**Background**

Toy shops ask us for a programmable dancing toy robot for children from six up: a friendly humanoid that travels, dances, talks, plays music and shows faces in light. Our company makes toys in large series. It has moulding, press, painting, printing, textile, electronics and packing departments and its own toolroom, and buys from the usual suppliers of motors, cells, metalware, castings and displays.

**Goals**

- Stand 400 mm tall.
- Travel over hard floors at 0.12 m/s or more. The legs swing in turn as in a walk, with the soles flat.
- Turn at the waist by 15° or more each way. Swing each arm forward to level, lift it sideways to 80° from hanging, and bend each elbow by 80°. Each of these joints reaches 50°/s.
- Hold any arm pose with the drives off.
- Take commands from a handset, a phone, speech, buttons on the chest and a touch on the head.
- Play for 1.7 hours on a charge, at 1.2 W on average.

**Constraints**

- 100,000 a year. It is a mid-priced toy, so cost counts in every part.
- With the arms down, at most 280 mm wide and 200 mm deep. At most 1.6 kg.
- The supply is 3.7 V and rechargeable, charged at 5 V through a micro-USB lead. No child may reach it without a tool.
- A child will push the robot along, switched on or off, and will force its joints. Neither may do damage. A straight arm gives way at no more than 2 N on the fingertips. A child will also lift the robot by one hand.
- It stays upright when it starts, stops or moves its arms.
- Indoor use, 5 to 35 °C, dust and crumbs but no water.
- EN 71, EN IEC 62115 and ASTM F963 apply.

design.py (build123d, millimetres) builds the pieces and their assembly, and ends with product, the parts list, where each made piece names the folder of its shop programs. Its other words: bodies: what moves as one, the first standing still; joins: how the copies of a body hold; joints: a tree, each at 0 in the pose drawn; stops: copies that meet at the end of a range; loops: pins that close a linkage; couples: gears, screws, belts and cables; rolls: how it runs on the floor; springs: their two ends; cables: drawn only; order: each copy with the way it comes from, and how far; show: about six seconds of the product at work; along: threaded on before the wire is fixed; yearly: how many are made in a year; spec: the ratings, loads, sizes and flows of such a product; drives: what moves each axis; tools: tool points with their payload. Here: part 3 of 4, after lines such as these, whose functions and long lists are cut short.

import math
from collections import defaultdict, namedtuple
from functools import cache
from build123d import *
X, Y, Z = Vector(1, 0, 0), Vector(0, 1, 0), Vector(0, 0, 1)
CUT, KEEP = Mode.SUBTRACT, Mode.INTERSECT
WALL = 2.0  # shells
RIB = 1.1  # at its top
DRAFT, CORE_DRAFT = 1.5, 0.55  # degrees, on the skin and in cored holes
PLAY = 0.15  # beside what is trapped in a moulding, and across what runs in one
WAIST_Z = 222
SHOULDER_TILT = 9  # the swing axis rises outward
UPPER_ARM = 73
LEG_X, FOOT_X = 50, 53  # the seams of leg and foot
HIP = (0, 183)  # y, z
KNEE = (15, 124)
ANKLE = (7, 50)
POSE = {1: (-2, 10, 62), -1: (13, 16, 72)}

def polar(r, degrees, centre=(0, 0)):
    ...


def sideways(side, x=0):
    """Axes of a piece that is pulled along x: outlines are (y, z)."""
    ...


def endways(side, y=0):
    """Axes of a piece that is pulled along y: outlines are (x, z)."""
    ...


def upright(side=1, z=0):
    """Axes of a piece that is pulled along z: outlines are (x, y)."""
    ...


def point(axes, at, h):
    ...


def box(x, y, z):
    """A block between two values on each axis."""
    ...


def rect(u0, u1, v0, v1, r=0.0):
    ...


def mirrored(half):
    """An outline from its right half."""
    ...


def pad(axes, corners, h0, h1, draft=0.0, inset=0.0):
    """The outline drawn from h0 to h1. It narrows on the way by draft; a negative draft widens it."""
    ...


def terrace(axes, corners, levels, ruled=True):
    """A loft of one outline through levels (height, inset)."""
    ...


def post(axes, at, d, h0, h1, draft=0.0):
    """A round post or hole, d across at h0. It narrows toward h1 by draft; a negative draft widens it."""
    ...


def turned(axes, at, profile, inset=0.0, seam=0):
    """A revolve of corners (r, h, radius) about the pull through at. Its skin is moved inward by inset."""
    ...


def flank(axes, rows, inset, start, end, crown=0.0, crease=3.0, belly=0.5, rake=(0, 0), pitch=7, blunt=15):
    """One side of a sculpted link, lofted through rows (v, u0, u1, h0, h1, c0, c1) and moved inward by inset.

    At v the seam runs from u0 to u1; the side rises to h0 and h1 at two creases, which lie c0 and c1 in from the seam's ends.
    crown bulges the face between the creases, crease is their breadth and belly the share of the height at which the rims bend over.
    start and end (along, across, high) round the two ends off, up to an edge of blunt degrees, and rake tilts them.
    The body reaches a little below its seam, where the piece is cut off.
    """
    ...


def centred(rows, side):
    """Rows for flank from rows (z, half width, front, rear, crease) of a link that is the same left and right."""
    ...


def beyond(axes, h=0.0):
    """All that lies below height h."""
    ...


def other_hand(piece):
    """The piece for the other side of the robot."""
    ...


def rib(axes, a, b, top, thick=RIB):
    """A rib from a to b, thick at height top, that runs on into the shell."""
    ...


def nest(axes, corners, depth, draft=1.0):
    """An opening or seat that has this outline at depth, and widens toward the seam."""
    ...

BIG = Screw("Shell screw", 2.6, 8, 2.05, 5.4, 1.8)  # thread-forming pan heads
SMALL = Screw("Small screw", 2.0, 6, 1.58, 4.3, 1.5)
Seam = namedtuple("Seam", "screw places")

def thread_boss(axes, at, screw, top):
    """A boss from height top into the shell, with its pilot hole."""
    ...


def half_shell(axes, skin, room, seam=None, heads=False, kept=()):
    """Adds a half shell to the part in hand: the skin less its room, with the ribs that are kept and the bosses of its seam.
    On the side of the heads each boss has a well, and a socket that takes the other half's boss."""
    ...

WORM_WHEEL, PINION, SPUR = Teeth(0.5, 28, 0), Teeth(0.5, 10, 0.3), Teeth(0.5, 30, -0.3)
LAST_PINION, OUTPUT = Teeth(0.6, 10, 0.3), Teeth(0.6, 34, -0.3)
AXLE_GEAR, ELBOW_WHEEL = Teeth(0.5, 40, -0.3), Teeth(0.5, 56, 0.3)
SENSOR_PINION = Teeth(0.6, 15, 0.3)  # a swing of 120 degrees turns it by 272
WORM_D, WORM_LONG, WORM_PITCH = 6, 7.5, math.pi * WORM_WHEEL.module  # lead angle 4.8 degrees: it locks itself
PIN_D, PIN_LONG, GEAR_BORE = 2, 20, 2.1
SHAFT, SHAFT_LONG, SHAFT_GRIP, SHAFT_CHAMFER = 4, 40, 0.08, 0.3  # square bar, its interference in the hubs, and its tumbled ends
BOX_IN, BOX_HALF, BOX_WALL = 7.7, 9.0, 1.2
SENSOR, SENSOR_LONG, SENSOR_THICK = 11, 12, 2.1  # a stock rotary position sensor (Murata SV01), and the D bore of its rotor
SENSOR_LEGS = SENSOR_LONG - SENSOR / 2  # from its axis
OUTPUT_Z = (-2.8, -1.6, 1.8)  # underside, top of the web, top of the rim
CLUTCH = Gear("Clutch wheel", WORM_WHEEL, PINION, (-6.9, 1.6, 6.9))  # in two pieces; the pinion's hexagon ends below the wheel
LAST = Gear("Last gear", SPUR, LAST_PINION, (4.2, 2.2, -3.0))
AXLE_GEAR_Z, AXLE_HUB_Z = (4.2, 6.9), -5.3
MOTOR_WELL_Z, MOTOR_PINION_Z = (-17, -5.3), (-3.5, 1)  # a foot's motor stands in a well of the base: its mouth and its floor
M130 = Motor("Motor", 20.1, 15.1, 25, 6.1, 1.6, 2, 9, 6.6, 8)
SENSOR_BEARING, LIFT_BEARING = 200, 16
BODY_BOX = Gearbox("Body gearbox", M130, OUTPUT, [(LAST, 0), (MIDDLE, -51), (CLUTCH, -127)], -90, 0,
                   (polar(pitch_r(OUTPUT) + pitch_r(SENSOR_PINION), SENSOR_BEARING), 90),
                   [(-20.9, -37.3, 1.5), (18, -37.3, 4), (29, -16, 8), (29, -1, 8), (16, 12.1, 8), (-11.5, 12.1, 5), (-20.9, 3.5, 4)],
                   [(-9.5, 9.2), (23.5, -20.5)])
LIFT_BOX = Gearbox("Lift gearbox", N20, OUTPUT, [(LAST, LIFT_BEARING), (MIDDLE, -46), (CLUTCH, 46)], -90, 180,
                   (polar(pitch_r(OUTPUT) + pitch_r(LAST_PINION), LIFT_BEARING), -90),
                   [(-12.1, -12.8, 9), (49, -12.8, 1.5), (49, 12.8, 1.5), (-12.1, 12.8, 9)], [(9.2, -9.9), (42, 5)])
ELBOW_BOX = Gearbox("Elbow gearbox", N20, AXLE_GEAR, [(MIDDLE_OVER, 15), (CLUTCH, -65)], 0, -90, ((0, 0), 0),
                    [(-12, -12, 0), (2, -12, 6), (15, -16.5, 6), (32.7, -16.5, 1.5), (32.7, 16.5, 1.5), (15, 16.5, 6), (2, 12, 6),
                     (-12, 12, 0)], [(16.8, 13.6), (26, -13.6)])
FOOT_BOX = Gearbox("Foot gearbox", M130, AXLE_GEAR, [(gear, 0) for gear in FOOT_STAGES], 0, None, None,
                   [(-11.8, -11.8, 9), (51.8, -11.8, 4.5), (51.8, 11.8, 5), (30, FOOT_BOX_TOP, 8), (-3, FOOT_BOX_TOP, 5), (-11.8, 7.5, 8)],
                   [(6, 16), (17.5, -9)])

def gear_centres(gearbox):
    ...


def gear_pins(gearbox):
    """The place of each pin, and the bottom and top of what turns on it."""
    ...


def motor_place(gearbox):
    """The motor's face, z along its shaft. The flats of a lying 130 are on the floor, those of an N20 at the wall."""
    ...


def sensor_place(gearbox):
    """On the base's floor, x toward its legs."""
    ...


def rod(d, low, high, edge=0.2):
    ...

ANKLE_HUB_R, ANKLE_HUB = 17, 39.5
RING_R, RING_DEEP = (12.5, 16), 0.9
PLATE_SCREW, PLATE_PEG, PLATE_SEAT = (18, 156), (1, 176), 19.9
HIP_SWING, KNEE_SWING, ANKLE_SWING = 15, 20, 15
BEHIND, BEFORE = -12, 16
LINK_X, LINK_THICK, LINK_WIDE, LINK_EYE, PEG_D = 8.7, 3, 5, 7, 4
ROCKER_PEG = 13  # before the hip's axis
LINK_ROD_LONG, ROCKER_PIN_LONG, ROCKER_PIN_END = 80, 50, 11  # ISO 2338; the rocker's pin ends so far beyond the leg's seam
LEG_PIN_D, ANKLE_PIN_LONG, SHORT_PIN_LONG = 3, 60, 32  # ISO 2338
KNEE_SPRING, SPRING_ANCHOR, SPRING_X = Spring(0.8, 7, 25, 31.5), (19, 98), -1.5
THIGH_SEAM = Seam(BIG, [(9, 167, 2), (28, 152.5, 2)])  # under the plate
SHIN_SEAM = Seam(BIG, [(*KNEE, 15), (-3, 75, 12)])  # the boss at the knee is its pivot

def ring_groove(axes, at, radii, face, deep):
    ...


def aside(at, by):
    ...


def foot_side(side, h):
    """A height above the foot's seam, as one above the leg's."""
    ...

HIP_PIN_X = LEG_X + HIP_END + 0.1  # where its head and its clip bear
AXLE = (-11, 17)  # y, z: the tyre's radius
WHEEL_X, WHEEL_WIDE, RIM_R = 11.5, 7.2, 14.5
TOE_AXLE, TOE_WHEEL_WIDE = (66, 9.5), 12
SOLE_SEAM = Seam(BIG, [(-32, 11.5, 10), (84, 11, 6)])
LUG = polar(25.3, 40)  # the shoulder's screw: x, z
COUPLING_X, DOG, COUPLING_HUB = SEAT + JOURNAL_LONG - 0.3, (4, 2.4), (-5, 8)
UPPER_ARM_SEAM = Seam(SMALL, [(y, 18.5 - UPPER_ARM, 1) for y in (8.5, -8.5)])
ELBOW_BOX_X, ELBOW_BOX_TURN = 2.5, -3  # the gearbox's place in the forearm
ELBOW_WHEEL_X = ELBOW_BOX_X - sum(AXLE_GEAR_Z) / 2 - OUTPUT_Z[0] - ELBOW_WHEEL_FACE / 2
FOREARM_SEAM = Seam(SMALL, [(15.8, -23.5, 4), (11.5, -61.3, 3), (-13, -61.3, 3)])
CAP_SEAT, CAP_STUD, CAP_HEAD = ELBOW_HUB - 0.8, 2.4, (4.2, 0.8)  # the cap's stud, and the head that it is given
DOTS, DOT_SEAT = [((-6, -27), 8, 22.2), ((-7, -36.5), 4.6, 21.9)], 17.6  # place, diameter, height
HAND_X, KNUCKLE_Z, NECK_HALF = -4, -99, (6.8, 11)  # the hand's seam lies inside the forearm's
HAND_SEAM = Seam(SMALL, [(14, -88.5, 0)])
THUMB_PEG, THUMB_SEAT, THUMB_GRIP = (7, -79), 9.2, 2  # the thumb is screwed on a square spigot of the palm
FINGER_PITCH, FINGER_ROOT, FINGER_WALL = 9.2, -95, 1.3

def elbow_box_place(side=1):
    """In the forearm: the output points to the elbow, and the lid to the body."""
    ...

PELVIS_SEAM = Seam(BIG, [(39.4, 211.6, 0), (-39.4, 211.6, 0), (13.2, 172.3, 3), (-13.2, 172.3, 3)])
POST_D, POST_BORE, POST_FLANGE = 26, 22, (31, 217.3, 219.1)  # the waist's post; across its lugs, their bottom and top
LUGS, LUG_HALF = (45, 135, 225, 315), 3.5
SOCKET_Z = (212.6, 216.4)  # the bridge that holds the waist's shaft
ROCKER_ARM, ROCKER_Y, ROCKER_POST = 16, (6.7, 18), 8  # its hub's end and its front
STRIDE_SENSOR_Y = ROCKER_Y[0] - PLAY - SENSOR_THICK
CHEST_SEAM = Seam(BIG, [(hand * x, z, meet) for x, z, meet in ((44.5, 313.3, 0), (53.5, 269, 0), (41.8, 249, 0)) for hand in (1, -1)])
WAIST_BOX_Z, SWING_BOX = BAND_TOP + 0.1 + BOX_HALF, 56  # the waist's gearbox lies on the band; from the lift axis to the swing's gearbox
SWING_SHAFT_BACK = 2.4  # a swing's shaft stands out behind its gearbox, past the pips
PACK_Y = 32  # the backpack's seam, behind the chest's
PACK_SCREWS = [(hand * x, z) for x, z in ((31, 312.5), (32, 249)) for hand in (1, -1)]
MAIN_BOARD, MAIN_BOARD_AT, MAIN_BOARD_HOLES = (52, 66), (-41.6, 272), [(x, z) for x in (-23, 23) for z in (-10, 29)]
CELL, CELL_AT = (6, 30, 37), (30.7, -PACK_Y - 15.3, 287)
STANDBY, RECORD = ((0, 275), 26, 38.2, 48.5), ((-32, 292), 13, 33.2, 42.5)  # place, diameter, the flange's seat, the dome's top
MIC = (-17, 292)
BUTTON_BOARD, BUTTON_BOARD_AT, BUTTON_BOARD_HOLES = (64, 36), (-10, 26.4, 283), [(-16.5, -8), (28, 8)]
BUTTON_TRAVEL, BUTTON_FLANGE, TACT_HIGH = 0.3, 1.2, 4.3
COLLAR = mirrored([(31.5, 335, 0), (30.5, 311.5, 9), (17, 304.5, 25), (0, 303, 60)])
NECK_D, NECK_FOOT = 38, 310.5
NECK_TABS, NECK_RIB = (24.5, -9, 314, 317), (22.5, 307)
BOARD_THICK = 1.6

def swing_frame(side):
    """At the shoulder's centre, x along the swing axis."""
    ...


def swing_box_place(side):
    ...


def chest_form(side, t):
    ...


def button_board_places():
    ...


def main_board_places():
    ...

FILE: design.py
def lug_windows(low=POST_FLANGE[2]):
    """The mould reaches through these to the lugs' upper faces."""
    window = pad(upright(), rect(POST_D / 2 - 0.6, POST_FLANGE[0] / 2 + 0.2, -LUG_HALF - 0.2, LUG_HALF + 0.2), low, WAIST_Z + 3, -0.6)
    return [Rot(0, 0, a) * window for a in LUGS]


def inlay(form, window, flange, depths, low):
    """Adds a panel that fills a window of the form, with a flange behind the wall. depths are those of its face, its flange and its back."""
    axes = endways(1)
    add(form(1, depths[0]) & pad(axes, flange, low, 50, 0.6))
    add(pad(axes, rect(-50, 50, 280, 410), low - 2, 50) - pad(axes, window, low - 3, 51, 0.6, -0.05) - form(1, depths[1]), mode=CUT)
    add(form(1, depths[2]), mode=CUT)


COLLAR_FLANGE = mirrored([(34.3, 335, 0), (33.3, 309.5, 10), (18, 301.8, 25), (0, 300.3, 60)])
COLLAR_IN = (0.8, WALL + 0.05, WALL + 1.2)


def collar_opening():
    return post(upright(), (0, 0), NECK_D + 0.3, 311, 325)


def make_collar():
    with BuildPart() as collar:
        inlay(chest_form, COLLAR, COLLAR_FLANGE, COLLAR_IN, PLAY)
        add(collar_opening(), mode=CUT)
    return collar.part


def button_dome(size, lower=0.0):
    _, d, seat, top = size
    r, high = d / 2, top - seat - lower
    return turned(upright(), (0, 0), [(0, -BUTTON_FLANGE, 0), (r + 1.4, -BUTTON_FLANGE, 0), (r + 1.4, 0, 0), (r, 0, 0),
                                      (r - 0.1, high - 0.3 * r, 0.25 * r), (0.5 * r, high - 0.1, 0.9 * r), (0, high, 0)])


def button(size):
    """A dome with a flange, and a stem that presses its switch. The flange's face lies on z = 0."""
    _, d, seat, top = size
    r, high, stem = d / 2, top - seat, BUTTON_BOARD_AT[1] + BOARD_THICK + TACT_HIGH - seat
    with BuildPart() as part:
        add(button_dome(size))
        add(turned(upright(), (0, 0),
                   [(0, -2, 0), (r - 1.4, -2, 0), (r - 1.5, high - 0.3 * r - 0.9, 0.15 * r), (0.47 * r, high - 1.5, 0.7 * r),
                    (0, high - 1.4, 0)]), mode=CUT)
        add(post(upright(), (0, 0), 2.8, stem, high - 1, -0.6))
    return part.part


def make_standby_button():
    """A ring and four spokes are sunk in its dome."""
    ring = ring_groove(upright(), (0, 0), (6.6, 7.8), 12, 7)
    spokes = [Rot(0, 0, a) * pad(upright(), rect(7.2, 11.4, -0.6, 0.6), 5, 15, -0.6) for a in (55, 125, 235, 305)]
    with BuildPart() as part:
        add(button(STANDBY))
        add(ring.fuse(*spokes) - button_dome(STANDBY, 0.4), mode=CUT)
    return part.part


def make_record_button():
    return button(RECORD)


# ---------------------------------------------------------------- backpack
# The step round its sides is level, where one that rises to the rear would be an undercut
PACK_LOW = [(229, -36, 36, 31, 31, 8, 8), (243, -37.5, 37.5, 34, 34, 9, 9), (268, -41, 41, 40, 40, 11, 11),
            (290.5, -43.5, 43.5, 44.5, 44.5, 12, 12)]
PACK_HIGH = [(280, -42, 42, 41, 41, 12, 12), (296, -42.2, 42.2, 42.5, 42.5, 13, 13), (306, -41.5, 41.5, 41, 41, 13, 13),
             (324.4, -40.5, 40.5, 38, 38, 13, 13)]
PACK_AXES, PACK_WALL = endways(-1, -PACK_Y), 2.4
PANEL, PANEL_FLOOR = mirrored([(22, 251.5, 2), (20.5, 279.5, 2)]), 34.4
SLIDER_Z, USB_Z, LAMP_X, SLIDER_TRAVEL = 272, 261.4, 10, 2
SLIDER, USB_SHELL = (11.5, 8), (8, 2.9)
POWER_BOARD, POWER_BOARD_AT, POWER_BOARD_HOLES = (44, 30), (-55.2, 268), [(-18, 9), (18, -9)]


@cache
def pack_skin(t):
    grip = (X, Z + Y * 0.55, -Y, Y * (-PACK_Y - 0.55 * 313))  # the floor of the finger recess slopes
    with BuildPart() as skin:
        add(flank(PACK_AXES, PACK_LOW, t, (7, 7, 8), (2.5, 1.5, 1.5), crown=0.6, crease=3.5, belly=0.68, pitch=4.5))
        add(flank(PACK_AXES, PACK_HIGH, t, (3, 3, 3), (16, 15, 15), crown=0.6, crease=5, belly=0.66, pitch=4, blunt=28))
        add(pad(grip, mirrored([(30, 287, 2), (23, 313, 3)]), 31.5 - 1.15 * t, 60, -4, -t), mode=CUT)
        add(pad(PACK_AXES, PANEL, PANEL_FLOOR - t, 55, -8, -t), mode=CUT)
    return skin.part


def power_board_places():
    return [(x, POWER_BOARD_AT[1] + z) for x, z in POWER_BOARD_HOLES]


def make_backpack():
    kept = [thread_boss(PACK_AXES, at, BIG, 0) for at in PACK_SCREWS]
    kept += [thread_boss(PACK_AXES, at, SMALL, -POWER_BOARD_AT[0] - PACK_Y + BOARD_THICK) for at in power_board_places()]
    wall, floor = CELL_AT[0] - CELL[0] / 2 - 0.3 - RIB / 2, CELL_AT[2] - CELL[2] / 2 - 0.4 - RIB / 2
    kept += [rib(PACK_AXES, (wall, floor), (wall, CELL_AT[2] + 12), 2), rib(PACK_AXES, (wall - RIB / 2, floor), (45, floor), 2)]  # the cell's pocket
    with BuildPart() as pack:
        half_shell(PACK_AXES, pack_skin(0), pack_skin(PACK_WALL), kept=kept)
        wide, high = (SLIDER[0] + SLIDER_TRAVEL) / 2 + 0.5, SLIDER[1] / 2 + 0.3
        add(pad(PACK_AXES, rect(-wide, wide, SLIDER_Z - high, SLIDER_Z + high, 1), 30, 40), mode=CUT)
        wide, high = (size / 2 + 0.3 for size in USB_SHELL)
        add(pad(PACK_AXES, rect(-wide, wide, USB_Z - high, USB_Z + high, 0.5), 30, 40), mode=CUT)  # for a micro-USB B socket
        add(post(PACK_AXES, (LAMP_X, USB_Z), 2.4, 30, 40), mode=CUT)
    return pack.part


SWITCH_BODY, SWITCH_LEVER = (8.6, 4.4, 4.5), (2, 2, 4)  # C&K OS102011MS2Q


def make_switch_slider():
    """Its flange's face lies on z = 0."""
    w, h, along, across = SLIDER[0] / 2, SLIDER[1] / 2, SWITCH_LEVER[0] / 2 + 0.15, SWITCH_LEVER[1] / 2 + 0.3
    with BuildPart() as slider:
        add(pad(upright(), rect(-w - 3, w + 3, -h - 1.2, h + 1.2, 1), -BUTTON_FLANGE, 0))
        add(pad(upright(), rect(-w, w, -h, h, 1), 0, 5, 1))
        with BuildPart(mode=CUT):
            add(pad(upright(), rect(-w, w, -h, h, 1), -2, 3.7, 1, 1.2))
            add(pad(upright(), rect(-along - 1.2, along + 1.2, -h, h), -BUTTON_FLANGE, 4.4, -0.6), mode=CUT)
        levels = [(-BUTTON_FLANGE - 0.01, -0.45), (0.4 - BUTTON_FLANGE, -0.05), (3.7, 0)]  # the lever's socket, with its lead-in
        add(terrace(upright(), rect(-along, along, -across, across), levels), mode=CUT)
        add([post(endways(1), (x, 5.25), 1.2, -6, 6) for x in (-2.5, 0, 2.5)], mode=CUT)  # grip
    return slider.part


# ================================================================ head
HEAD_TOP, HEAD_CHIN = 394, 322
HEAD_ROWS = [(HEAD_CHIN, 37, 38.5, 33.5, 3), (347, 38, 40, 35, 3), (362, 38.5, 40.3, 35.2, 3), (HEAD_TOP, 37.5, 39.5, 33.5, 3)]
HEAD_SEAM = Seam(BIG, [(hand * x, z, 3) for x, z in ((29, 383), (28.5, 333.5)) for hand in (1, -1)])
VISOR, VISOR_FLANGE = rect(-30.5, 30.5, 330.5, 385.5, 17), rect(-32, 32, 329, 387, 22.5)
VISOR_PEGS, MASK_Y = [(-22, 352), (22, 352), (0, 378)], (31, 33)
FACE_BOARD, FACE_BOARD_AT, FACE_BOARD_HOLES = (50, 46), (28.4, 357), [(-21, -14), (21, -14)]
LED_GROUPS, LED_PITCH, RECEIVER = [(-14.6, 365.5), (14.6, 365.5), (0, 344)], (3.6, 2.5), (0, 356.5)
LEDS = [(x + (i - 1.5) * LED_PITCH[0], z + (j - 1.5) * LED_PITCH[1]) for x, z in LED_GROUPS for i in range(4) for j in range(4)]
EAR = [(0, 340, 30), (17, 340.8, 6), (20, 375.3, 7), (0, 376.2, 30), (-12.5, 375.7, 5), (-16.5, 356, 4), (-10.5, 350, 4), (-8.5, 340.4, 4)]  # y, z
EAR_X = (29.6, 31.2, 32.5, 33.9, 41)  # the board's back, the lens's back, the rim's back, its flange's face, its face
EAR_LAMP, EAR_PEGS = (3, 358), (-8, 8)
CROWN = mirrored([(23, -21.5, 8), (23.6, 0, 0), (22.5, 26, 9)])  # x, y
CROWN_FOOT, CROWN_TOP, CROWN_WALL, CROWN_TABS = 388, 400, 1.6, (27, 7, 1.5)
SPEAKER_D, SPEAKER_AT, GRILLE, GRILLE_PITCH = 36, (-31.5, 360), (18, 26, 32, 26, 18), 4.6


@cache
def head_form(side, t):
    return flank(endways(side), centred(HEAD_ROWS, side), t, (19, 19, 11 if side > 0 else 19), (18, 19, 11 if side > 0 else 16), crown=2.2,
                 crease=15, belly=0.3, pitch=5.5)


@cache
def head_skin(side, t):
    with BuildPart() as skin:
        add(head_form(side, t))
        add(Rot(0, 0, -90 * side) * post(upright(), (0, 0), NECK_D - 2 * t, NECK_FOOT + t, HEAD_CHIN + 6))
        add(pad(endways(side), rect(-25, 25, NECK_FOOT - 5, NECK_FOOT + t), 0, 25, -0.6), mode=CUT)
    return skin.part


def head_openings(side):
    return [pad(upright(), CROWN, CROWN_FOOT - 0.1, 405, 0, -0.12),
            post(upright(), (0, 0), NECK_D - 2 * WALL - 0.4, NECK_FOOT - 3, NECK_FOOT + 3),
            *(pad(sideways(hand), EAR, EAR_X[3], 45, 0, -0.12) for hand in (1, -1))]


def head_kept(side):
    # The notched ribs that hold the ears and the crown
    axes, kept = endways(side), []
    for hand in (1, -1):
        stack = nest(axes, rect(hand * (EAR_X[0] - 0.1), hand * (EAR_X[3] + 0.1), 330, 385), 18.6, 0.6)
        kept += [rib(axes, (hand * (EAR_X[3] + 0.4), z), (hand * 42, z), 3) if side > 0 else rib(axes, (hand * 27.9, z), (hand * 42, z),
                0.1) - stack for z in (349, 367)]
        tab = nest(axes, rect(-30, 30, CROWN_FOOT - 0.1, CROWN_FOOT + CROWN_TABS[2] + 0.1), CROWN_TABS[1] + 0.1, 0.6)
        kept.append(rib(axes, (hand * 26.3, CROWN_FOOT - 4), (hand * 26.3, 396), 4.4 if side > 0 else 2) - tab)
    return kept


def make_head_front():
    axes = endways(1)
    with BuildPart() as half:
        half_shell(axes, head_skin(1, 0), head_skin(1, WALL), HEAD_SEAM, False, head_kept(1))
        add(head_openings(1), mode=CUT)
        add(pad(axes, VISOR, 28, 50, -0.6, -0.08), mode=CUT)
        add(pad(axes, rect(-5.5, 5.5, 325.5, 327.7, 0.8), 22, 50, -1) - head_form(1, 0.6), mode=CUT)  # a notch in the chin
    return half.part


def make_head_rear():
    axes, (y, z) = endways(-1), SPEAKER_AT
    kept = head_kept(-1) + [rib(axes, (hand * 22.5, z - 2), (hand * 42, z - 2), 0.1) - nest(axes, rect(hand * 27.5, hand * 45, 340, 380),
            17.5) for hand in (1, -1)]  # they press the mask
    kept += [rib(axes, (u, v), (1.25 * u, v + 0.2 * (v - z)), 0.05, 6.4) for u, v, _ in HEAD_SEAM.places]  # they tie the wells to the wall
    kept.append(turned(axes, (0, z),
                       [(SPEAKER_D / 2 + 0.15, -y - 2.5, 0), (SPEAKER_D / 2 + 1.4, -y - 2.5, 0), (SPEAKER_D / 2 + 1.6, 45, 0),
                        (SPEAKER_D / 2 - 1.3, 45, 0),
                                      (SPEAKER_D / 2 - 1.1, -y, 0), (SPEAKER_D / 2 + 0.1, -y, 0)]))
    with BuildPart() as half:
        half_shell(axes, head_skin(-1, 0), head_skin(-1, WALL), HEAD_SEAM, True, kept)
        add(head_openings(-1), mode=CUT)
        add([pad(axes, rect(-w / 2, w / 2, z + (k - 2) * GRILLE_PITCH - 0.8, z + (k - 2) * GRILLE_PITCH + 0.8, 0.7), 33, 45)
             for k, w in enumerate(GRILLE)], mode=CUT)
        add([pad(axes, rect(hand * (NECK_D / 2 - 1.6), hand * NECK_TABS[0], *NECK_TABS[2:]), 0, -NECK_TABS[1], 0.6) - post(upright(),
                (0, 0), NECK_D - 1, 300, 320) for hand in (1, -1)])
    return half.part


VISOR_IN = (0.6, WALL + 0.2, WALL + 1.5)  # its face, its flange and its back, under the head's skin


def make_visor():
    axes = endways(1)
    with BuildPart() as visor:
        inlay(head_form, VISOR, VISOR_FLANGE, VISOR_IN, 31.8)
        add([post(axes, at, 3, MASK_Y[1], 45, -0.6) & head_form(1, VISOR_IN[1]) for at in VISOR_PEGS])
        add([post(axes, at, 1.9, MASK_Y[1], MASK_Y[0] + 0.2) for at in VISOR_PEGS])
    return visor.part


def face_board_places():
    return [(x, FACE_BOARD_AT[1] + z) for x, z in FACE_BOARD_HOLES]


def make_led_mask():
    # A black plate with a hole for each LED; its two legs reach back to the ribs of the rear shell
    axes = endways(1)
    with BuildPart() as mask:
        add(pad(axes, rect(-27.3, 27.3, 335, 381, 11), *MASK_Y))
        add([pad(axes, rect(hand * 25.5, hand * 27.3, 350, 366), MASK_Y[0], 0.05, 0.6) for hand in (1, -1)])
        add([post(axes, at, 2 * SMALL.d, FACE_BOARD_AT[0] + BOARD_THICK, MASK_Y[1] + 2.4) for at in face_board_places()])
        add([post(axes, at, SMALL.pilot, FACE_BOARD_AT[0], 40, CORE_DRAFT) for at in face_board_places()], mode=CUT)
        add([post(axes, at, d, 30, 34) for places, d in ((LEDS, 1.6), (VISOR_PEGS, 2.2)) for at in places], mode=CUT)
        add(pad(axes, rect(RECEIVER[0] - 4.5, RECEIVER[0] + 4.5, RECEIVER[1] - 3.5, RECEIVER[1] + 3.5, 1), 30, 34), mode=CUT)
    return mask.part


def crown_skin(t):
    return terrace(upright(), CROWN,
                   [(CROWN_FOOT - 1 - t, t), (393.5 - 0.3 * t, 0.15 + t), (CROWN_TOP - 1.2 - 0.8 * t, 4.3 + 0.6 * t),
                    (CROWN_TOP - t, 7.4 + 0.1 * t)])


def make_crown():
    axes = upright()
    with BuildPart() as crown:
        add(crown_skin(0) - beyond(axes, CROWN_FOOT))
        add(pad(axes, rect(-CROWN_TABS[0], CROWN_TABS[0], -CROWN_TABS[1], CROWN_TABS[1], 1), CROWN_FOOT, CROWN_FOOT + CROWN_TABS[2]))
        add(crown_skin(CROWN_WALL), mode=CUT)
        add(pad(axes, rect(-11, 11, -11, 15, 4), CROWN_TOP - 0.4, 402), mode=CUT)  # the touch field
        add(pad(axes, rect(-4.5, 4.5, 21.9, 23.6, 0.5), 394, 402, -1) - crown_skin(0.5), mode=CUT)  # a notch in front
    return crown.part


@cache
def make_right_ear_rim():
    axes = sideways(1)
    with BuildPart() as rim:
        add(terrace(axes, EAR, [(EAR_X[2], 0), (EAR_X[4] - 0.8, 0.12), (EAR_X[4], 0.9)]))
        add(pad(axes, EAR, EAR_X[2], EAR_X[3], 0, -1.2))
        add(terrace(axes, EAR, [(EAR_X[2] - 1, 2.9), (EAR_X[4] - 2.2, 3.05), (EAR_X[4] - 0.7, 3.05), (EAR_X[4] + 0.01, 2.3)]), mode=CUT)
    return rim.part


def make_left_ear_rim():
    return other_hand(make_right_ear_rim())


@cache
def make_right_ear_lens():
    axes = sideways(1)
    with BuildPart() as lens:
        add(pad(axes, EAR, EAR_X[1], EAR_X[2], 0, -1.2))
        add(pad(axes, EAR, EAR_X[2], EAR_X[4] - 1.6, 1, 3.1))
        add(pad(axes, EAR, EAR_X[1] - 1, EAR_X[4] - 2.9, 1, 4.3), mode=CUT)
        add([post(axes, (EAR_LAMP[0], EAR_LAMP[1] + z), 3.2, EAR_X[1], EAR_X[4] - 2, -0.6) for z in EAR_PEGS])
        add([post(axes, (EAR_LAMP[0], EAR_LAMP[1] + z), 1.75, EAR_X[0], EAR_X[1]) for z in EAR_PEGS])
    return lens.part


def make_left_ear_lens():
    return other_hand(make_right_ear_lens())


# ================================================================ boards and bought electrics
EAR_BOARD = (22, 24)
# Where the looms plug in, on each board
# Plugs with the same number of pins have the same pin-out, so that no slip does harm.
MAIN_PLUGS = {"head": (-11, 10), "buttons": (2.3, 10), "speaker": (13.3, 10),
              "left lift": (-11.5, 3.5), "waist": (0, 3.5), "right lift": (11.5, 3.5),
              "left elbow": (-11.5, -3), "stride": (0, -3), "right elbow": (11.5, -3),
              "left swing": (-12.5, -9.5), "left wheels": (-3.4, -9.5), "right wheels": (3.4, -9.5), "right swing": (12.5, -9.5),
              "supply": (-9, -28.5)}
POWER_PLUGS = {"cell": (15.5, 5.8), "supply": (-14.5, -5.8)}  # both sockets stand clear of the slider's flange
FACE_PLUGS = {"head": (0, 18), "right ear": (-18.5, -1), "left ear": (18.5, -1), "foil": (-21, -8)}
BUTTON_PLUG, EAR_PADS = (-10, 9), (-5.5, 0)


def board(size, holes, d=2.2, r=2):
    with BuildPart() as part:
        with BuildSketch():
            RectangleRounded(*size, r)
            with Locations(holes):
                Circle(d / 2, mode=CUT)
        extrude(amount=BOARD_THICK)
    return part.part


def make_main_board():
    return board(MAIN_BOARD, MAIN_BOARD_HOLES)


def make_power_board():
    with BuildPart() as part:
        add(board(POWER_BOARD, POWER_BOARD_HOLES))
        with Locations([(x, SLIDER_Z - POWER_BOARD_AT[1]) for x in (-4.1, 4.1)]):  # for the legs of the switch's frame
            Hole(0.75)
    return part.part


def make_button_board():
    return board(BUTTON_BOARD, [(-x, z) for x, z in BUTTON_BOARD_HOLES])


def make_face_board():
    return board(FACE_BOARD, FACE_BOARD_HOLES, r=9)


@cache
def make_ear_board():
    return board(EAR_BOARD, [(0, z) for z in EAR_PEGS], 2)


def make_cell():
    with BuildPart() as cell:
        Box(*CELL)
        fillet(cell.edges().filter_by(Axis.Z), 2)
    return cell.part


def make_speaker():
    """Its rim lies on z = 0, its magnet at -z."""
    r = SPEAKER_D / 2
    with BuildPart() as speaker:
        add(turned(upright(), (0, 0),
                   [(0, -5.5, 0), (8, -5.5, 0), (8, -3.7, 0), (14.5, -3.7, 0), (r, -1.4, 0), (r, 0, 0), (r - 2.4, 0, 0), (6, -2.2, 0),
                    (0, -1.2, 0)]))
    return speaker.part


def make_microphone():
    return rod(6, 0, 5)


def make_touch_foil():
    with BuildPart() as foil:
        Box(22, 24, 0.2, align=(Align.CENTER, Align.CENTER, Align.MAX))
    return foil.part


@cache
def make_tact_switch():
    with BuildPart() as body:
        add(box((-3, 3), (-3, 3), (0, 3.5)))
        add(post(upright(), (0, 0), 3.55, 2.5 - BUTTON_TRAVEL, 4), mode=CUT)
    return body.part


@cache
def make_tact_plunger():
    return rod(3.5, 2.5, TACT_HIGH, 0.1)


def make_slide_switch():
    (long, wide, high), along, across = SWITCH_BODY, (SWITCH_LEVER[0] + SLIDER_TRAVEL) / 2, SWITCH_LEVER[1] / 2 + 0.05
    with BuildPart() as body:
        add(box((-long / 2, long / 2), (-wide / 2, wide / 2), (0, high)))
        add(box((-along, along), (-across, across), (high - 2.05, high + 1)), mode=CUT)
    return body.part


def make_slide_switch_lever():
    long, wide, high = SWITCH_LEVER
    with BuildPart() as part:
        add(box((-long / 2, long / 2), (-wide / 2, wide / 2), (SWITCH_BODY[2] - 2, SWITCH_BODY[2] + high)))
    return part.part


def make_usb_socket():
    """Upright micro-USB B: a mouth of 6.9 x 1.85."""
    mouth = mirrored([(2.7, -0.925, 0), (3.45, -0.2, 0), (3.45, 0.925, 0)])
    with BuildPart() as socket:
        add(pad(upright(), mouth, 0, 8.5, 0, -0.3))
        add(pad(upright(), rect(-USB_SHELL[0] / 2, USB_SHELL[0] / 2, -USB_SHELL[1] / 2, USB_SHELL[1] / 2, 0.5), 8.1, 8.5))  # its flared lips
        add(pad(upright(), mouth, 3.5, 9), mode=CUT)
        add(box((-2.5, 2.5), (0, 0.6), (3.5, 7.5)))
    return socket.part


# ================================================================ where each copy stands, how it moves and when it goes in
places, bodies = defaultdict(list), defaultdict(list, pelvis=[])
joints, couples, loops, stops, joins, springs, drives, tools = ([] for _ in range(8))
HAND = {1: "right", -1: "left"}
HOME = Location()


def put(name, place, body):
    places[name].append(place)
    bodies[body].append(f"{name}-{len(places[name])}")
    return bodies[body][-1]


def xyz(vector):
    return [round(n, 4) for n in Vector(vector)]


def spot(frame, *at):
    return xyz((frame * Pos(*at)).position)


def way(frame, direction):
    return xyz((frame * Pos(direction)).position - frame.position)


def seated(axes, at, h, x_dir=None):
    """The place of a piece that stands on height h, with its z along the pull."""
    return Plane(point(axes, at, h), x_dir=x_dir or axes[0], z_dir=axes[2]).location


def step(copies, source=None, travel=60):
    return {"put": copies if isinstance(copies, list) else [copies], **({"from": xyz(source), "travel": travel} if source else {})}


def group(name, steps, source=None, travel=60):
    """What is built aside, and the step that puts it in."""
    return [{"group": name, "steps": steps}, step("@" + name, source, travel)]


def hinge(name, on, moves, frame, axis=X, **more):
    joints.append({"name": name, "type": "hinge", "on": on, "moves": moves, "at": xyz(frame.position), "axis": way(frame, axis), **more})


def screw_in(screw, frame, axes, spots, h, body):
    return step([put(screw.name, frame * seated(axes, at, h), body) for at in spots], way(frame, axes[2]), 70)


def seam_screws(seam, frame, axes, body):
    copies = [put(seam.screw.name, frame * seated(axes, (u, v), seam.screw.floor - meet), body) for u, v, meet in seam.places]
    return step(copies, way(frame, axes[2]), 70)


def in_mesh(phase, bearing, driver, driven):
    """The angle of a tooth of the driven gear, which lies at this bearing from the driver."""
    return bearing + 180 + (180 - (phase - bearing) * driver.count) / driven.count


def timed(phase, teeth, gearbox, joint, ratio):
    """The angle of the gear that turns a sensor, by ratio for each degree of the joint. It is set on by whole teeth, so that its flat
    points to the sensor's legs in mid-travel and the wiper never leaves its track."""
    middle, pitch = next(sum(each["range"]) / 2 for each in joints if each["name"] == joint), 360 / teeth.count
    return phase + pitch * round((gearbox.sensor[1] - ratio * middle - phase) / pitch)


def press_shaft(hub, place, body):
    """The square carries the torque. The grip only keeps it in place until the shells shut in both its ends."""
    shaft = put("Square shaft", place, body)
    joins.append([shaft, hub, "press"])
    return shaft


def fit_sensor(place, spun, carrier, body):
    """The step that lays a sensor in; its rotor turns with the body."""
    return step([put("Angle sensor", place, carrier), put("Angle sensor rotor", spun, body)], way(place, Z))


def fit_motor(joint, gearbox, place, carrier, wheel, drive, phase, rating):
    """A motor with its worm or pinion, in mesh with the wheel, which stands at the angle phase."""
    motor, seat, rotor = gearbox.motor, place * motor_place(gearbox), f"{joint} rotor"
    can, spindle = put(motor.name, seat, carrier), put(f"{motor.name} shaft", seat, rotor)
    if gearbox is FOOT_BOX:
        turn = in_mesh(phase, gearbox.motor_bearing, SPUR, PINION) - 90
        driver = put("Motor pinion", seat * Pos(0, 0, MOTOR_PINION_Z[0] - MOTOR_WELL_Z[1]) * Rot(0, 0, turn), rotor)
        ratio, source = -SPUR.count / PINION.count, -Z
    else:
        along = math.sin(math.radians(gearbox.shaft_way - gearbox.motor_bearing))  # +1 if the wheel's teeth run the way the shaft points
        tooth = WORM_LONG / 2 + along * (phase - gearbox.motor_bearing) * WORM_WHEEL.count * WORM_PITCH / 360
        worm_place = seat * Pos(0, 0, motor.setback - WORM_LONG / 2) * Rot(0, 0, 90 - 90 * along - 360 * tooth / WORM_PITCH)
        driver, ratio, source = put("Worm" if motor is M130 else "Arm worm", worm_place, rotor), round(-along * WORM_WHEEL.count), Z
    hinge(rotor, carrier, rotor, seat, Z)
    couples.append({"follows": rotor, "drive": drive, "ratio": ratio, "between": [driver, wheel]})
    joins.append([driver, spindle, "press"])
    drives.append({"joint": joint, "by": [can, spindle], **rating})
    return group(f"{joint} motor", [step([can, spindle]), step(driver, way(seat, Z), 20)], way(place, source))

def fit_gearbox(joint, gearbox, place, carrier, output, output_joint, sense, phase, rating, shaft_z=None):
    """Fills a gearbox. Its output is the body named, stands at the angle phase, and turns by sense for each degree of output_joint."""
    up, turned_to = way(place, Z), place * Rot(0, 0, phase)
    steps = [step(put(f"{gearbox.name} base", place, carrier)),
             step([put("Gear pin", place * Pos(*at, -PIN_LONG / 2), carrier) for at, _, _ in gear_pins(gearbox)], up)]
    driver = hub = put("Idler gear" if gearbox is ELBOW_BOX else "Axle gear" if gearbox is FOOT_BOX else "Output wheel", turned_to, output)
    stack = [(OUTPUT_Z[0] if gearbox.output is OUTPUT else AXLE_GEAR_Z[0], [step(hub, up)])]
    sensed = turned_to, output
    if gearbox is BODY_BOX:
        name, ratio = f"{joint} sensor pinion", -sense * OUTPUT.count / SENSOR_PINION.count
        turn = timed(in_mesh(phase, SENSOR_BEARING, OUTPUT, SENSOR_PINION), SENSOR_PINION, gearbox, joint, ratio)
        spun = place * Pos(*gearbox.sensor[0]) * Rot(0, 0, turn)
        pinion, sensed = put("Sensor pinion", spun, name), (spun, name)
        hinge(name, carrier, name, spun, Z)
        couples.append({"follows": name, "drive": output_joint, "ratio": ratio, "between": [pinion, hub]})
        stack.append((OUTPUT_Z[1], [step(pinion, up)]))
    teeth, drive = gearbox.output, output_joint
    for k, ((gear, bearing), at) in enumerate(zip(gearbox.train, gear_centres(gearbox))):
        name = f"{joint} {gear.name.lower()}" + f" {k + 1}" * (gearbox is FOOT_BOX)
        phase, ratio = in_mesh(phase, bearing, teeth, gear.pinion), -sense * teeth.count / gear.pinion.count
        turns_sensor = gear is LAST and gearbox is LIFT_BOX
        if turns_sensor:
            phase = timed(phase, gear.pinion, gearbox, joint, ratio)
        spun = place * Pos(*at) * Rot(0, 0, phase)
        if gear is CLUTCH:  # one body for as long as it doesn't slip
            wheel, pinion = put("Clutch wheel", spun, name), put("Clutch pinion", spun, name)
            stack.append((gear.z[0], group(name, [step(wheel), step(pinion, up)], up)))
        else:
            wheel = pinion = put(gear.name, spun * Pos(0, 0, gear.z[0]) * Rot(180 * (gear.z[0] > gear.z[2]), 0, 0), name)
            stack.append((min(gear.z[:2]), [step(wheel, up)]))
        if turns_sensor:
            sensed = spun, name
        hinge(name, carrier, name, spun, Z)
        couples.append({"follows": name, "drive": drive, "ratio": ratio, "between": [pinion, driver]})
        driver, teeth, drive, sense = wheel, gear.wheel, name, 1
    if gearbox.sensor:
        steps.append(fit_sensor(place * sensor_place(gearbox), sensed[0] * Pos(0, 0, -BOX_IN), carrier, sensed[1]))
    steps += fit_motor(joint, gearbox, place, carrier, driver, drive, phase, rating)
    for _, more in sorted(stack, key=lambda layer: layer[0]):
        steps += more
    steps += [step(put(f"{gearbox.name} lid", place, carrier), up), screw_in(SMALL, place, upright(), gearbox.screws, BOX_HALF, carrier)]
    if shaft_z is None:
        return steps, hub
    shaft = press_shaft(hub, turned_to * Pos(0, 0, shaft_z), output)
    return steps + [step(shaft, up)], shaft


# At the joint, in N m, and in degrees a second under the robot's own weight; a worm passes 34% and a spur stage 92%.
# The motors would stall at 0.83 (waist, swing), 0.34 (lift) and 0.18 (elbow), but the clutch slips first.
# A foot's would stall at 0.29, but its bridge limits it to 0.83 A.
WAIST_RATING = {"rated": 0.12, "peak": 0.153, "speed": 60}
SHOULDER_RATING = {"rated": 0.15, "peak": 0.153, "speed": 70}
ELBOW_RATING = {"rated": 0.06, "peak": 0.08, "speed": 110}
WHEEL_RATING = {"rated": 0.06, "peak": 0.125, "speed": 540}
# the lift runs from 10 degrees off plumb to level
WAIST_TURN, SWING_RANGE, LIFT_RANGE, ELBOW_RANGE = 20, (-20, 100), (10 - SHOULDER_TILT, 90 - SHOULDER_TILT), (0, 90)
SHAFT_OUT = SHAFT_LONG / 2 - BOX_HALF  # a shaft that stands out of one side only


def arm_frames(side):
    """Shoulder, upper arm and forearm."""
    swing, lift, bend = POSE[side]
    shoulder = swing_frame(side) * Rot(swing, 0, 0)
    upper = shoulder * Rot(0, -side * lift, 0)
    return shoulder, upper, upper * Pos(0, 0, -UPPER_ARM) * Rot(bend, 0, 0)


def lift_box_place(side):
    return arm_frames(side)[1] * Plane((0, 0, 0), x_dir=-Z, z_dir=Y).location


def fit_hand(side, frame, body):
    hand, inward = HAND[side].title(), way(frame, -side * X)
    palm = put(f"{hand} palm", frame, body)
    thumb = put("Thumb", frame * Pos(0, THUMB_PEG[0] * (1 - side), 0) * Rot(0, 0, 90 - 90 * side), body)
    fingers = put("Fingers", frame * Rot(0, 0, 90 - 90 * side), body)
    tools.append({"on": fingers, "at": spot(frame, -side * 12, FINGER_PITCH / 2, FINGER_ROOT - 19), "payload_kg": 0})
    thumb_screw = screw_in(SMALL, frame, sideways(side), [THUMB_PEG], SMALL.floor - THUMB_SEAT - THUMB_GRIP, body)
    return [step(put(f"{hand} hand back", frame, body)), step(fingers, inward),
            *group(f"{HAND[side]} palm", [step(palm), step(thumb, inward), thumb_screw], inward),
            seam_screws(HAND_SEAM, frame, sideways(-side), body)]


def fit_arm(side):
    """The arm is stacked from its outer half inward, and then takes its shoulder and the swing's gearbox."""
    (swing, lift, bend), (shoulder, upper, fore), name = POSE[side], arm_frames(side), HAND[side]
    ball, arm, forearm, idler, hand = f"{name} shoulder", f"{name} upper arm", f"{name} forearm", f"{name} elbow idler", name.title()
    inward, outward, out = way(upper, -side * X), way(upper, side * X), sideways(side)
    hinge(f"{name} swing", "chest", ball, shoulder, range=[end - swing for end in SWING_RANGE])
    hinge(f"{name} lift", ball, arm, upper, -side * Y, range=[end - lift for end in LIFT_RANGE])
    hinge(f"{name} elbow", arm, forearm, fore, range=[end - bend for end in ELBOW_RANGE])
    elbow_box = fore * elbow_box_place(side)
    hinge(idler, forearm, idler, elbow_box, Z)
    swing_steps, swing_shaft = fit_gearbox(f"{name} swing", BODY_BOX, swing_box_place(side), "chest", ball, f"{name} swing", -1, 45 - swing,
                                           SHOULDER_RATING, side * (SWING_SHAFT_BACK - SHAFT_OUT))
    coupling = put("Swing coupling", shoulder * seated(sideways(-side), (0, 0), COUPLING_X) * Rot(0, 0, -45), ball)
    joins.append([coupling, swing_shaft, "press"])
    swing_steps.append(step(coupling, way(shoulder, side * X), 30))
    lift_steps, _ = fit_gearbox(f"{name} lift", LIFT_BOX, lift_box_place(side), arm, ball, f"{name} lift", side, side * (45 + lift),
                                SHOULDER_RATING, 0)
    ratio = -side * ELBOW_WHEEL.count / AXLE_GEAR.count
    phase = timed(in_mesh(side * (bend + ELBOW_BOX_TURN), 0, ELBOW_WHEEL, AXLE_GEAR), AXLE_GEAR, ELBOW_BOX, f"{name} elbow", ratio)
    elbow_steps, idler_gear = fit_gearbox(f"{name} elbow", ELBOW_BOX, elbow_box, forearm, idler, idler, 1, phase, ELBOW_RATING)
    wheel = put("Elbow wheel", upper * seated(out, (0, -UPPER_ARM), ELBOW_WHEEL_X, -Z), arm)
    shaft = press_shaft(wheel, upper * seated(out, (0, -UPPER_ARM), 0), arm)
    couples.append({"follows": idler, "drive": f"{name} elbow", "ratio": ratio, "between": [idler_gear, wheel]})
    shell, cap = put(f"{hand} forearm outer", fore, forearm), put("Elbow cap", fore * seated(out, (0, 0), CAP_SEAT), forearm)
    dots = put("Dot trim", fore * seated(out, DOTS[0][0], DOT_SEAT, point(out, DOTS[1][0], 0) - point(out, DOTS[0][0], 0)), forearm)
    joins.append([cap, shell, "stake"])
    return [step(shell), step(dots, inward), step(cap, outward), step(put(f"{hand} upper arm outer", upper, arm), inward),
            *group(f"{name} elbow wheel", [step(wheel), step(shaft, outward)], inward),
            *group(f"{name} lift gearbox", lift_steps, inward), *group(f"{name} elbow gearbox", elbow_steps, inward),
            *group(f"{name} hand", fit_hand(side, fore * Pos(side * HAND_X, 0, 0), forearm), inward),
            step(put(f"{hand} upper arm inner", upper, arm), inward), seam_screws(UPPER_ARM_SEAM, upper, sideways(-side), arm),
            step(put(f"{hand} forearm inner", fore, forearm), inward), seam_screws(FOREARM_SEAM, fore, sideways(-side), forearm),
            step(put(f"{hand} shoulder front", shoulder, ball), way(shoulder, Y)),
            step(put(f"{hand} shoulder rear", shoulder, ball), way(shoulder, -Y)),
            screw_in(SMALL, shoulder, endways(-1), [(side * LUG[0], LUG[1])], SMALL.floor, ball),
            *group(f"{name} swing gearbox", swing_steps, way(shoulder, -side * X))]


def foot_box_place(side):
    return Pos(side * FOOT_X, 0, 0) * seated(sideways(1), AXLE, 0)


def link_place(side, x, top, bottom):
    return Pos(side * (LEG_X + x), *top) * Rot(math.degrees(math.atan2(bottom[0] - top[0], top[1] - bottom[1])), 0, 0) * Rot(0, 0,
            90 - 90 * side)


rolling = []
KNEES_HOME = {"right knee": 0, "left knee": 0}  # their springs keep them on their stops; they straighten only when a leg is forced


def fit_foot(side):
    name, frame, inward = HAND[side], Pos(side * FOOT_X, 0, 0), -side * X
    foot, axle, toe, link = f"{name} foot", f"{name} wheels", f"{name} toe wheel", f"{name} shin link"
    hinge(axle, foot, axle, frame * Pos(0, *AXLE), -X)
    hinge(toe, foot, toe, frame * Pos(0, *TOE_AXLE), -X)
    steps, shaft = fit_gearbox(axle, FOOT_BOX, foot_box_place(side), foot, axle, axle, -1, 0, WHEEL_RATING, 0)
    for hand in (1, -1):
        place = frame * seated(sideways(-hand), AXLE, -WHEEL_X - WHEEL_WIDE)
        wheel, tyre = put("Drive wheel", place, axle), put("Tyre", place, axle)
        joins.extend([[wheel, shaft, "press"], [tyre, wheel, "press"]])
        steps += [step(wheel, hand * X), step(tyre, hand * X)]
        rolling.append([axle, tyre])
    toe_wheel = put("Toe wheel", frame * seated(sideways(1), TOE_AXLE, 0), toe)
    rolling.append([toe, toe_wheel])
    pins = [put("Foot pin", frame * seated(sideways(1), at, -SHORT_PIN_LONG / 2), foot) for at in (TOE_AXLE, aside(ANKLE, BEFORE))]
    low, high = (Vector(side * (LEG_X + SPRING_X), *at) for at in (aside(ANKLE, BEFORE), SPRING_ANCHOR))
    pull = (high - low).normalized()
    low, high = low - pull * LEG_PIN_D / 2, high + pull * LEG_PIN_D / 2
    spring = put("Knee spring", Plane(low, x_dir=X, z_dir=pull).location, foot)
    springs.append({"copy": spring, "from": [foot, xyz(low)], "to": [f"{name} shin", xyz(high)]})
    return [step(put(f"{name.title()} sole outer", frame, foot)), step(put(f"Foot upper {HAND[side]}", frame, foot), inward),
            *group(f"{name} wheel drive", steps, inward),
            step(pins, inward), step(toe_wheel, inward),
            step(put("Shin link", link_place(side, LINK_X, aside(KNEE, BEFORE), aside(ANKLE, BEFORE)), link), inward),
            step(spring, inward),
            step(put(f"Foot upper {HAND[-side]}", frame, foot), inward), step(put(f"{name.title()} sole inner", frame, foot), inward),
            seam_screws(SOLE_SEAM, frame, sideways(-side), foot)]


def fit_leg(side):
    """The leg is stacked from its outer half inward. No motor moves it: it swings as its foot drives."""
    name, frame, inward, out = HAND[side], Pos(side * LEG_X, 0, 0), -side * X, sideways(side)
    thigh, shin, foot, knee, upper_link, lower_link = (f"{name} {link}"
                                                       for link in ("thigh", "shin", "foot", "knee piece", "thigh link", "shin link"))
    hand = name.title()
    hinge(f"{name} hip", "pelvis", thigh, frame * Pos(0, *HIP), range=[-HIP_SWING, HIP_SWING], holds_by="load", after=KNEES_HOME)
    hinge(f"{name} knee", thigh, shin, frame * Pos(0, *KNEE), range=[0, KNEE_SWING], after={f"{name} hip": 0, f"{HAND[-side]} knee": 0})
    # The links set the ankle's angle. Its slot goes 5 degrees further on one side, for the knee forced straight
    hinge(f"{name} ankle", shin, foot, frame * Pos(0, *ANKLE), range=[-ANKLE_SWING, ANKLE_SWING], holds_by="load", after=KNEES_HOME)
    hinge(knee, shin, knee, frame * Pos(0, *KNEE))
    hinge(upper_link, "pelvis", upper_link, frame * Pos(-side * 10, *aside(HIP, BEHIND)))
    hinge(lower_link, foot, lower_link, frame * Pos(0, *aside(ANKLE, BEFORE)))
    loops.extend({"between": [link, knee], "at": spot(frame, 0, *aside(KNEE, by)), "axis": xyz(X)}
                 for link, by in ((upper_link, BEHIND), (lower_link, BEFORE)))
    loops.append({"type": "slot", "between": ["hip rocker", thigh], "at": [side * ROCKER_ARM, ROCKER_PEG, HIP[1]],
                  "axis": xyz(Vector(side * ROCKER_ARM, ROCKER_PEG).normalized()),
                  "along": xyz(Vector(side * ROCKER_PEG, -ROCKER_ARM).normalized())})  # the peg slides in the fork
    shin_outer, thigh_outer = put(f"{hand} shin outer", frame, shin), put(f"{hand} thigh outer", frame, thigh)
    ring = put("Ankle ring", frame * seated(out, ANKLE, foot_side(1, ANKLE_HUB) - RING_DEEP), shin)
    joins.append([ring, shin_outer, "glue"])
    stops.append({"joint": f"{name} knee", "at": 0, "between": [thigh_outer, shin_outer]})
    rocker_pin = put("Rocker pin", frame * seated(out, aside(HIP, ROCKER_PEG), ROCKER_PIN_END - ROCKER_PIN_LONG), thigh)
    joins.append([rocker_pin, thigh_outer, "press"])
    pins = [put("Ankle pin", Pos(side * FOOT_X, 0, 0) * seated(out, ANKLE, -ANKLE_PIN_LONG / 2), shin),
            put("Spring pin", frame * seated(out, SPRING_ANCHOR, -SHORT_PIN_LONG / 2), shin)]
    return [step(shin_outer), step(ring, -inward), step(pins, inward), step(thigh_outer, inward), step(rocker_pin, inward),
            *group(foot, fit_foot(side), inward, 100), step(put("Knee piece", frame * Pos(0, *KNEE), knee), inward),
            step(put("Thigh link", link_place(side, -LINK_X - LINK_THICK, aside(HIP, BEHIND), aside(KNEE, BEHIND)), upper_link), inward),
            step(put(f"{hand} thigh inner", frame, thigh), inward), seam_screws(THIGH_SEAM, frame, out, thigh),
            step(put(f"{hand} shin inner", frame, shin), inward), seam_screws(SHIN_SEAM, frame, sideways(-side), shin)]


def fit_legs():
    """Both legs and both bearings are strung on the hip's pin and the links' rod. The plates then cover the pin's head and its clip."""
    steps = group("right leg", fit_leg(1))
    steps += [step(put("Hip pin", seated(sideways(1), HIP, HIP_PIN_X), "pelvis"), X, 150),
              step(put("Link rod", seated(sideways(1), aside(HIP, BEHIND), -LINK_ROD_LONG / 2), "pelvis"), -X, 100),
              *(step(put("Hip bearing", Pos(0, *HIP) * Rot(0, 90 - 90 * side, 0), "pelvis"), -X, 110) for side in HAND),
              *group("left leg", fit_leg(-1), -X, 100),
              step(put("Hip clip", seated(sideways(-1), HIP, HIP_PIN_X + 0.02, -Z), "pelvis"), Z, 20)]
    for side, name in HAND.items():
        frame, thigh = Pos(side * LEG_X, 0, 0), f"{name} thigh"
        steps += [step(put(f"{name.title()} thigh plate", frame, thigh), side * X),
                  screw_in(SMALL, frame, sideways(side), [PLATE_SCREW], PLATE_SEAT + 0.3, thigh)]
    return steps


def ear_board_place(side):
    return seated(sideways(side), EAR_LAMP, EAR_X[0])


def fit_head():
    ears = []
    for side, name in HAND.items():
        lens, lamp = put(f"{name.title()} ear lens", HOME, "chest"), put("Ear board", ear_board_place(side), "chest")
        ears += group(f"{name} ear",
                      [step(put(f"{name.title()} ear rim", HOME, "chest")), step(lens, -side * X), step(lamp, -side * X)], -Y)
    crown, foil = put("Crown", HOME, "chest"), put("Touch foil", Pos(0, 2, CROWN_TOP - CROWN_WALL), "chest")
    rear, speaker = put("Head rear", HOME, "chest"), put("Speaker", seated(endways(-1), (0, SPEAKER_AT[1]), -SPEAKER_AT[0]), "chest")
    joins.extend([[foil, crown, "glue"], [speaker, rear, "glue"]])  # the foil by its own adhesive, the speaker round its rim
    face = [step(put("LED mask", HOME, "chest")), step(put("Face board", FACE_PLACE, "chest"), -Y),
            screw_in(SMALL, HOME, endways(-1), face_board_places(), -FACE_BOARD_AT[0], "chest")]
    return [step(put("Head front", HOME, "chest")), step(put("Visor", HOME, "chest"), -Y), *group("face", face, -Y), *ears,
            *group("crown", [step(crown), step(foil, -Z)], -Y),
            *group("back of the head", [step(rear), step(speaker, Y)], -Y), seam_screws(HEAD_SEAM, HOME, endways(-1), "chest")]


def fit_back():
    """The rear of the chest, with the main board and the backpack. The switch stands at on."""
    rear, cell = put("Chest rear", HOME, "chest"), put("Cell", Pos(CELL_AT), "chest")
    backpack = put("Backpack", HOME, "chest")
    top, on = BOARD_THICK - POWER_BOARD_AT[0], (SLIDER_TRAVEL / 2, SLIDER_Z)
    board_, socket = put("Power board", POWER_PLACE, "chest"), put("USB socket", seated(endways(-1), (0, USB_Z), top), "chest")
    switch, lever = put("Slide switch", seated(endways(-1), (0, SLIDER_Z), top), "chest"), put("Slide switch lever",
            seated(endways(-1), on, top), "slider")
    joins.append([cell, backpack, "glue"])  # with double-sided foam tape
    joins.extend([[socket, board_, "solder"], [switch, board_, "solder"]])
    joints.append({"name": "power switch", "type": "slide", "on": "chest", "moves": "slider", "at": xyz(point(endways(-1), on, top)),
                   "axis": xyz(X), "range": [-SLIDER_TRAVEL, 0], "holds_by": [lever, switch]})
    pack = [step(backpack), step(cell, Y),
            step(put("Switch slider", seated(PACK_AXES, on, PANEL_FLOOR - PACK_WALL - 0.1), "slider"), Y),
            *group("power board", [step(board_), step([switch, lever], -Y), step(socket, -Y)], Y),
            screw_in(SMALL, HOME, endways(1), power_board_places(), POWER_BOARD_AT[0], "chest")]
    return [step(rear), step(put("Main board", MAIN_PLACE, "chest"), -Y),
            screw_in(SMALL, HOME, endways(-1), main_board_places(), BOARD_THICK - MAIN_BOARD_AT[0], "chest"),
            *group("backpack", pack, -Y), screw_in(BIG, HOME, endways(1), PACK_SCREWS, WALL - PACK_Y, "chest")]


def fit_breast():
    """The front of the chest, with collar, buttons and microphone."""
    front, collar, top = put("Chest front", HOME, "chest"), put("Collar", HOME, "chest"), BUTTON_BOARD_AT[1] + BOARD_THICK
    board_, microphone = put("Button board", BUTTON_PLACE, "chest"), put("Microphone", seated(endways(1), MIC, top), "chest")
    joins.append([microphone, board_, "solder"])
    buttons, switches = [], []
    for name, (at, _, seat, _) in (("standby button", STANDBY), ("record button", RECORD)):
        place = seated(endways(1), at, top)
        switch, plunger = put("Tact switch", place, "chest"), put("Tact plunger", place, name)
        joins.append([switch, board_, "solder"])
        joints.append({"name": name, "type": "slide", "on": "chest", "moves": name, "at": xyz(place.position), "axis": xyz(-Y),
                       "range": [0, BUTTON_TRAVEL], "holds_by": [plunger, switch]})
        buttons.append(put(name.capitalize(), seated(endways(1), at, seat), name))
        switches.append(step([switch, plunger], Y))
    return [step(front), step(collar, -Y), step(buttons, -Y), *group("button board", [step(board_), *switches, step(microphone, Y)], -Y),
            screw_in(SMALL, HOME, endways(-1), button_board_places(), -BUTTON_BOARD_AT[1], "chest")]


MAIN_PLACE = seated(endways(-1), (0, MAIN_BOARD_AT[1]), -MAIN_BOARD_AT[0])
POWER_PLACE = seated(endways(-1), (0, POWER_BOARD_AT[1]), -POWER_BOARD_AT[0])
BUTTON_PLACE = seated(endways(1), BUTTON_BOARD_AT[::2], BUTTON_BOARD_AT[1], -X)
FACE_PLACE = seated(endways(1), (0, FACE_BOARD_AT[1]), FACE_BOARD_AT[0], -X)
WAIST_PLACE = Pos(0, 0, WAIST_BOX_Z)
STRIDE_PLACE = seated(endways(-1), (0, HIP[1]), -STRIDE_SENSOR_Y - SENSOR_THICK)

hinge("waist", "pelvis", "chest", Pos(0, 0, WAIST_Z), Z, range=[-WAIST_TURN, WAIST_TURN])
hinge("hip rocker", "pelvis", "hip rocker", Pos(0, ROCKER_Y[1] - 4, HIP[1]), Y)
order = [
    step(put("Pelvis front", HOME, "pelvis")), step(put("Hip rocker", Pos(0, *HIP), "hip rocker"), -Y),
    fit_sensor(STRIDE_PLACE, STRIDE_PLACE, "pelvis", "hip rocker"),
    *group("legs", fit_legs(), -Y, 160), step(put("Waist band", HOME, "chest"), -Y),
    step(put("Pelvis rear", HOME, "pelvis"), -Y), seam_screws(PELVIS_SEAM, HOME, endways(-1), "pelvis"),
    *group("waist gearbox", fit_gearbox("waist", BODY_BOX, WAIST_PLACE, "chest", "pelvis", "waist", -1, 45, WAIST_RATING,
                                        SOCKET_Z[0] + 0.3 + SHAFT_LONG / 2 - WAIST_BOX_Z)[0], Z),
    *group("back", fit_back(), -Y, 90), *group("right arm", fit_arm(1), Y, 100), *group("left arm", fit_arm(-1), Y, 100),
    *group("head", fit_head(), Y, 130),
    *group("breast", fit_breast(), Y, 120), seam_screws(CHEST_SEAM, HOME, endways(-1), "chest"),
]


# ================================================================ wiring
# Rails:
#   VBUS  5 V, 0.3 A from the USB socket to the charger on the power board, which watches the cell's thermistor
#   VBAT  3.7 V, 3 A (5 C) from the cell, through its protection, a 3 A resettable fuse and three MOSFETs, by the "supply" lead to the main board.
#         The slide switch works the MOSFETs, and so cuts all drives. All nine motors at work take 2.3 A, and the logic 0.3.
#   3V3   3.3 V, 0.5 A from a regulator behind a step-up converter, which holds it with the cell down to 2.5 V, for controller, sensors, face, ears and buttons
# Drives: each motor has a bridge of 1 A on the main board, whose shunt limits it to 0.6 A (a wheel's to 0.83 A), and each sensor an analogue input.
# The controller stops a joint whose sensor stands still, and a wheel whose current stays at the limit.
#   waist motor and sensor           "waist" loom, bridge U11
#   swing motors and sensors         "swing" looms, U8 left, U10 right
#   wheel motors                     "wheels" looms through waist, hip, knee and ankle, U8 left, U10 right
#   lift motors and sensors          "lift" looms through the shoulder's journal, U7 left, U9 right
#   elbow motors and sensors         "elbow" looms through the journal and the elbow's barrel, U7 left, U9 right
#   stride sensor on the rocker      "stride" loom through the waist: by it the controller keeps the feet level with each other, or steps them
#   speaker                          "speaker" loom, U4
#   face, receiver, ears, touch foil "head" loom; buttons and microphone: "buttons" loom. The worms hold the joints, so there are no brakes.
# Each drive comes with its own loom and plug, and each opening on its way passes that plug or lies in a seam.
# The looms are plugged in while the arms still lie beside the open chest; the buttons' loom has a loop of 70, with which the front lies beside it too.
cables = []
PLUS, MINUS, SIGNAL = "red rubber", "black rubber", "#d8c028 rubber"
CELL_WIRE, WIRE, THIN_WIRE = 1.4, 0.7, 0.45  # over the insulation: for the supply, for motors and lamps, and for signals
ZH, PH, XH, PLUG_HIGH = 1.5, 2.0, 2.5, 7  # the pitches of the JST plugs
# A lead follows its loom's trunk for so many points (all, if None), and then runs through the points of its own end.
Lead = namedtuple("Lead", "d colour end follows", defaults=[(), None])


def run(body, frame, points, side=1):
    """Points in a link's frame, mirrored for the left side."""
    return [(body, (frame * Pos(side * x, y, z)).position) for x, y, z in points]


def in_chest(*points, side=1):
    return run("chest", HOME, points, side)


def plug(place, at, count, step=-ZH, heights=(0, -PLUG_HIGH)):
    """For each pin in turn, its pad and its place in the plug's mouth. Most plugs stand on their board's underside."""
    return [run("chest", place, [(at[0] + step * (k - (count - 1) / 2), at[1], h) for h in heights]) for k in range(count)]


def headings(points):
    chords = [(b - a).normalized() for (_, a), (_, b) in zip(points, points[1:])]
    return [(a + b).normalized() for a, b in zip(chords[:1] + chords, chords + chords[-1:])]


def loom(pins, trunk, leads):
    """Leads from their pins, side by side round the trunk."""
    lanes, across = [], X + Y + Z
    for heading in headings(pins[0][-1:] + trunk)[1:]:
        across = (across - heading * across.dot(heading)).normalized()
        lanes.append((across, heading.cross(across)))
    girth = sum(lead.d for lead in leads)
    for k, (pin, lead) in enumerate(zip(pins, leads)):
        u, v = polar(girth / 6.5 + 0.15, 360 * (sum(before.d for before in leads[:k]) + lead.d / 2) / girth)
        points = [*pin, *((body, at + a * u + b * v) for (body, at), (a, b) in zip(trunk[:lead.follows], lanes)), *lead.end]
        cables.append({"d": lead.d, "finish": lead.colour,
                       "through": [[body, xyz(at), xyz(heading)] for (body, at), heading in zip(points, headings(points))]})


def leads_to(pins, d):
    """Plus, minus and signals, to another plug."""
    return [Lead(d, colour, pin[::-1]) for pin, colour in zip(pins, [PLUS, MINUS, *[SIGNAL] * len(pins)])]


def motor_leads(body, gearbox, place, ways, follows=None):
    """Two wires, each by its own way to one of the motor's tabs."""
    tabs = run(body, place * motor_place(gearbox), [(x, 0, -gearbox.motor.long - 2.2) for x in (-gearbox.motor.tabs, gearbox.motor.tabs)])
    return [Lead(WIRE, colour, [*points, tab], follows) for colour, points, tab in zip((PLUS, MINUS), ways, tabs)]


def sensor_leads(body, place, points, follows=None, off=-2.5):
    """Three wires to the legs of the sensor that stands at this place; they come from so far off its floor."""
    across = Vector(way(place, Y))
    return [Lead(THIN_WIRE, colour, [*((link, at + across * 0.5 * k) for link, at in points),
                                     *run(body, place, [(SENSOR_LEGS + 1.4, 2.3 * k, off), (SENSOR_LEGS + 1.3, 2.5 * k, 0.25)])], follows)
            for colour, k in ((PLUS, -1), (SIGNAL, 0), (MINUS, 1))]
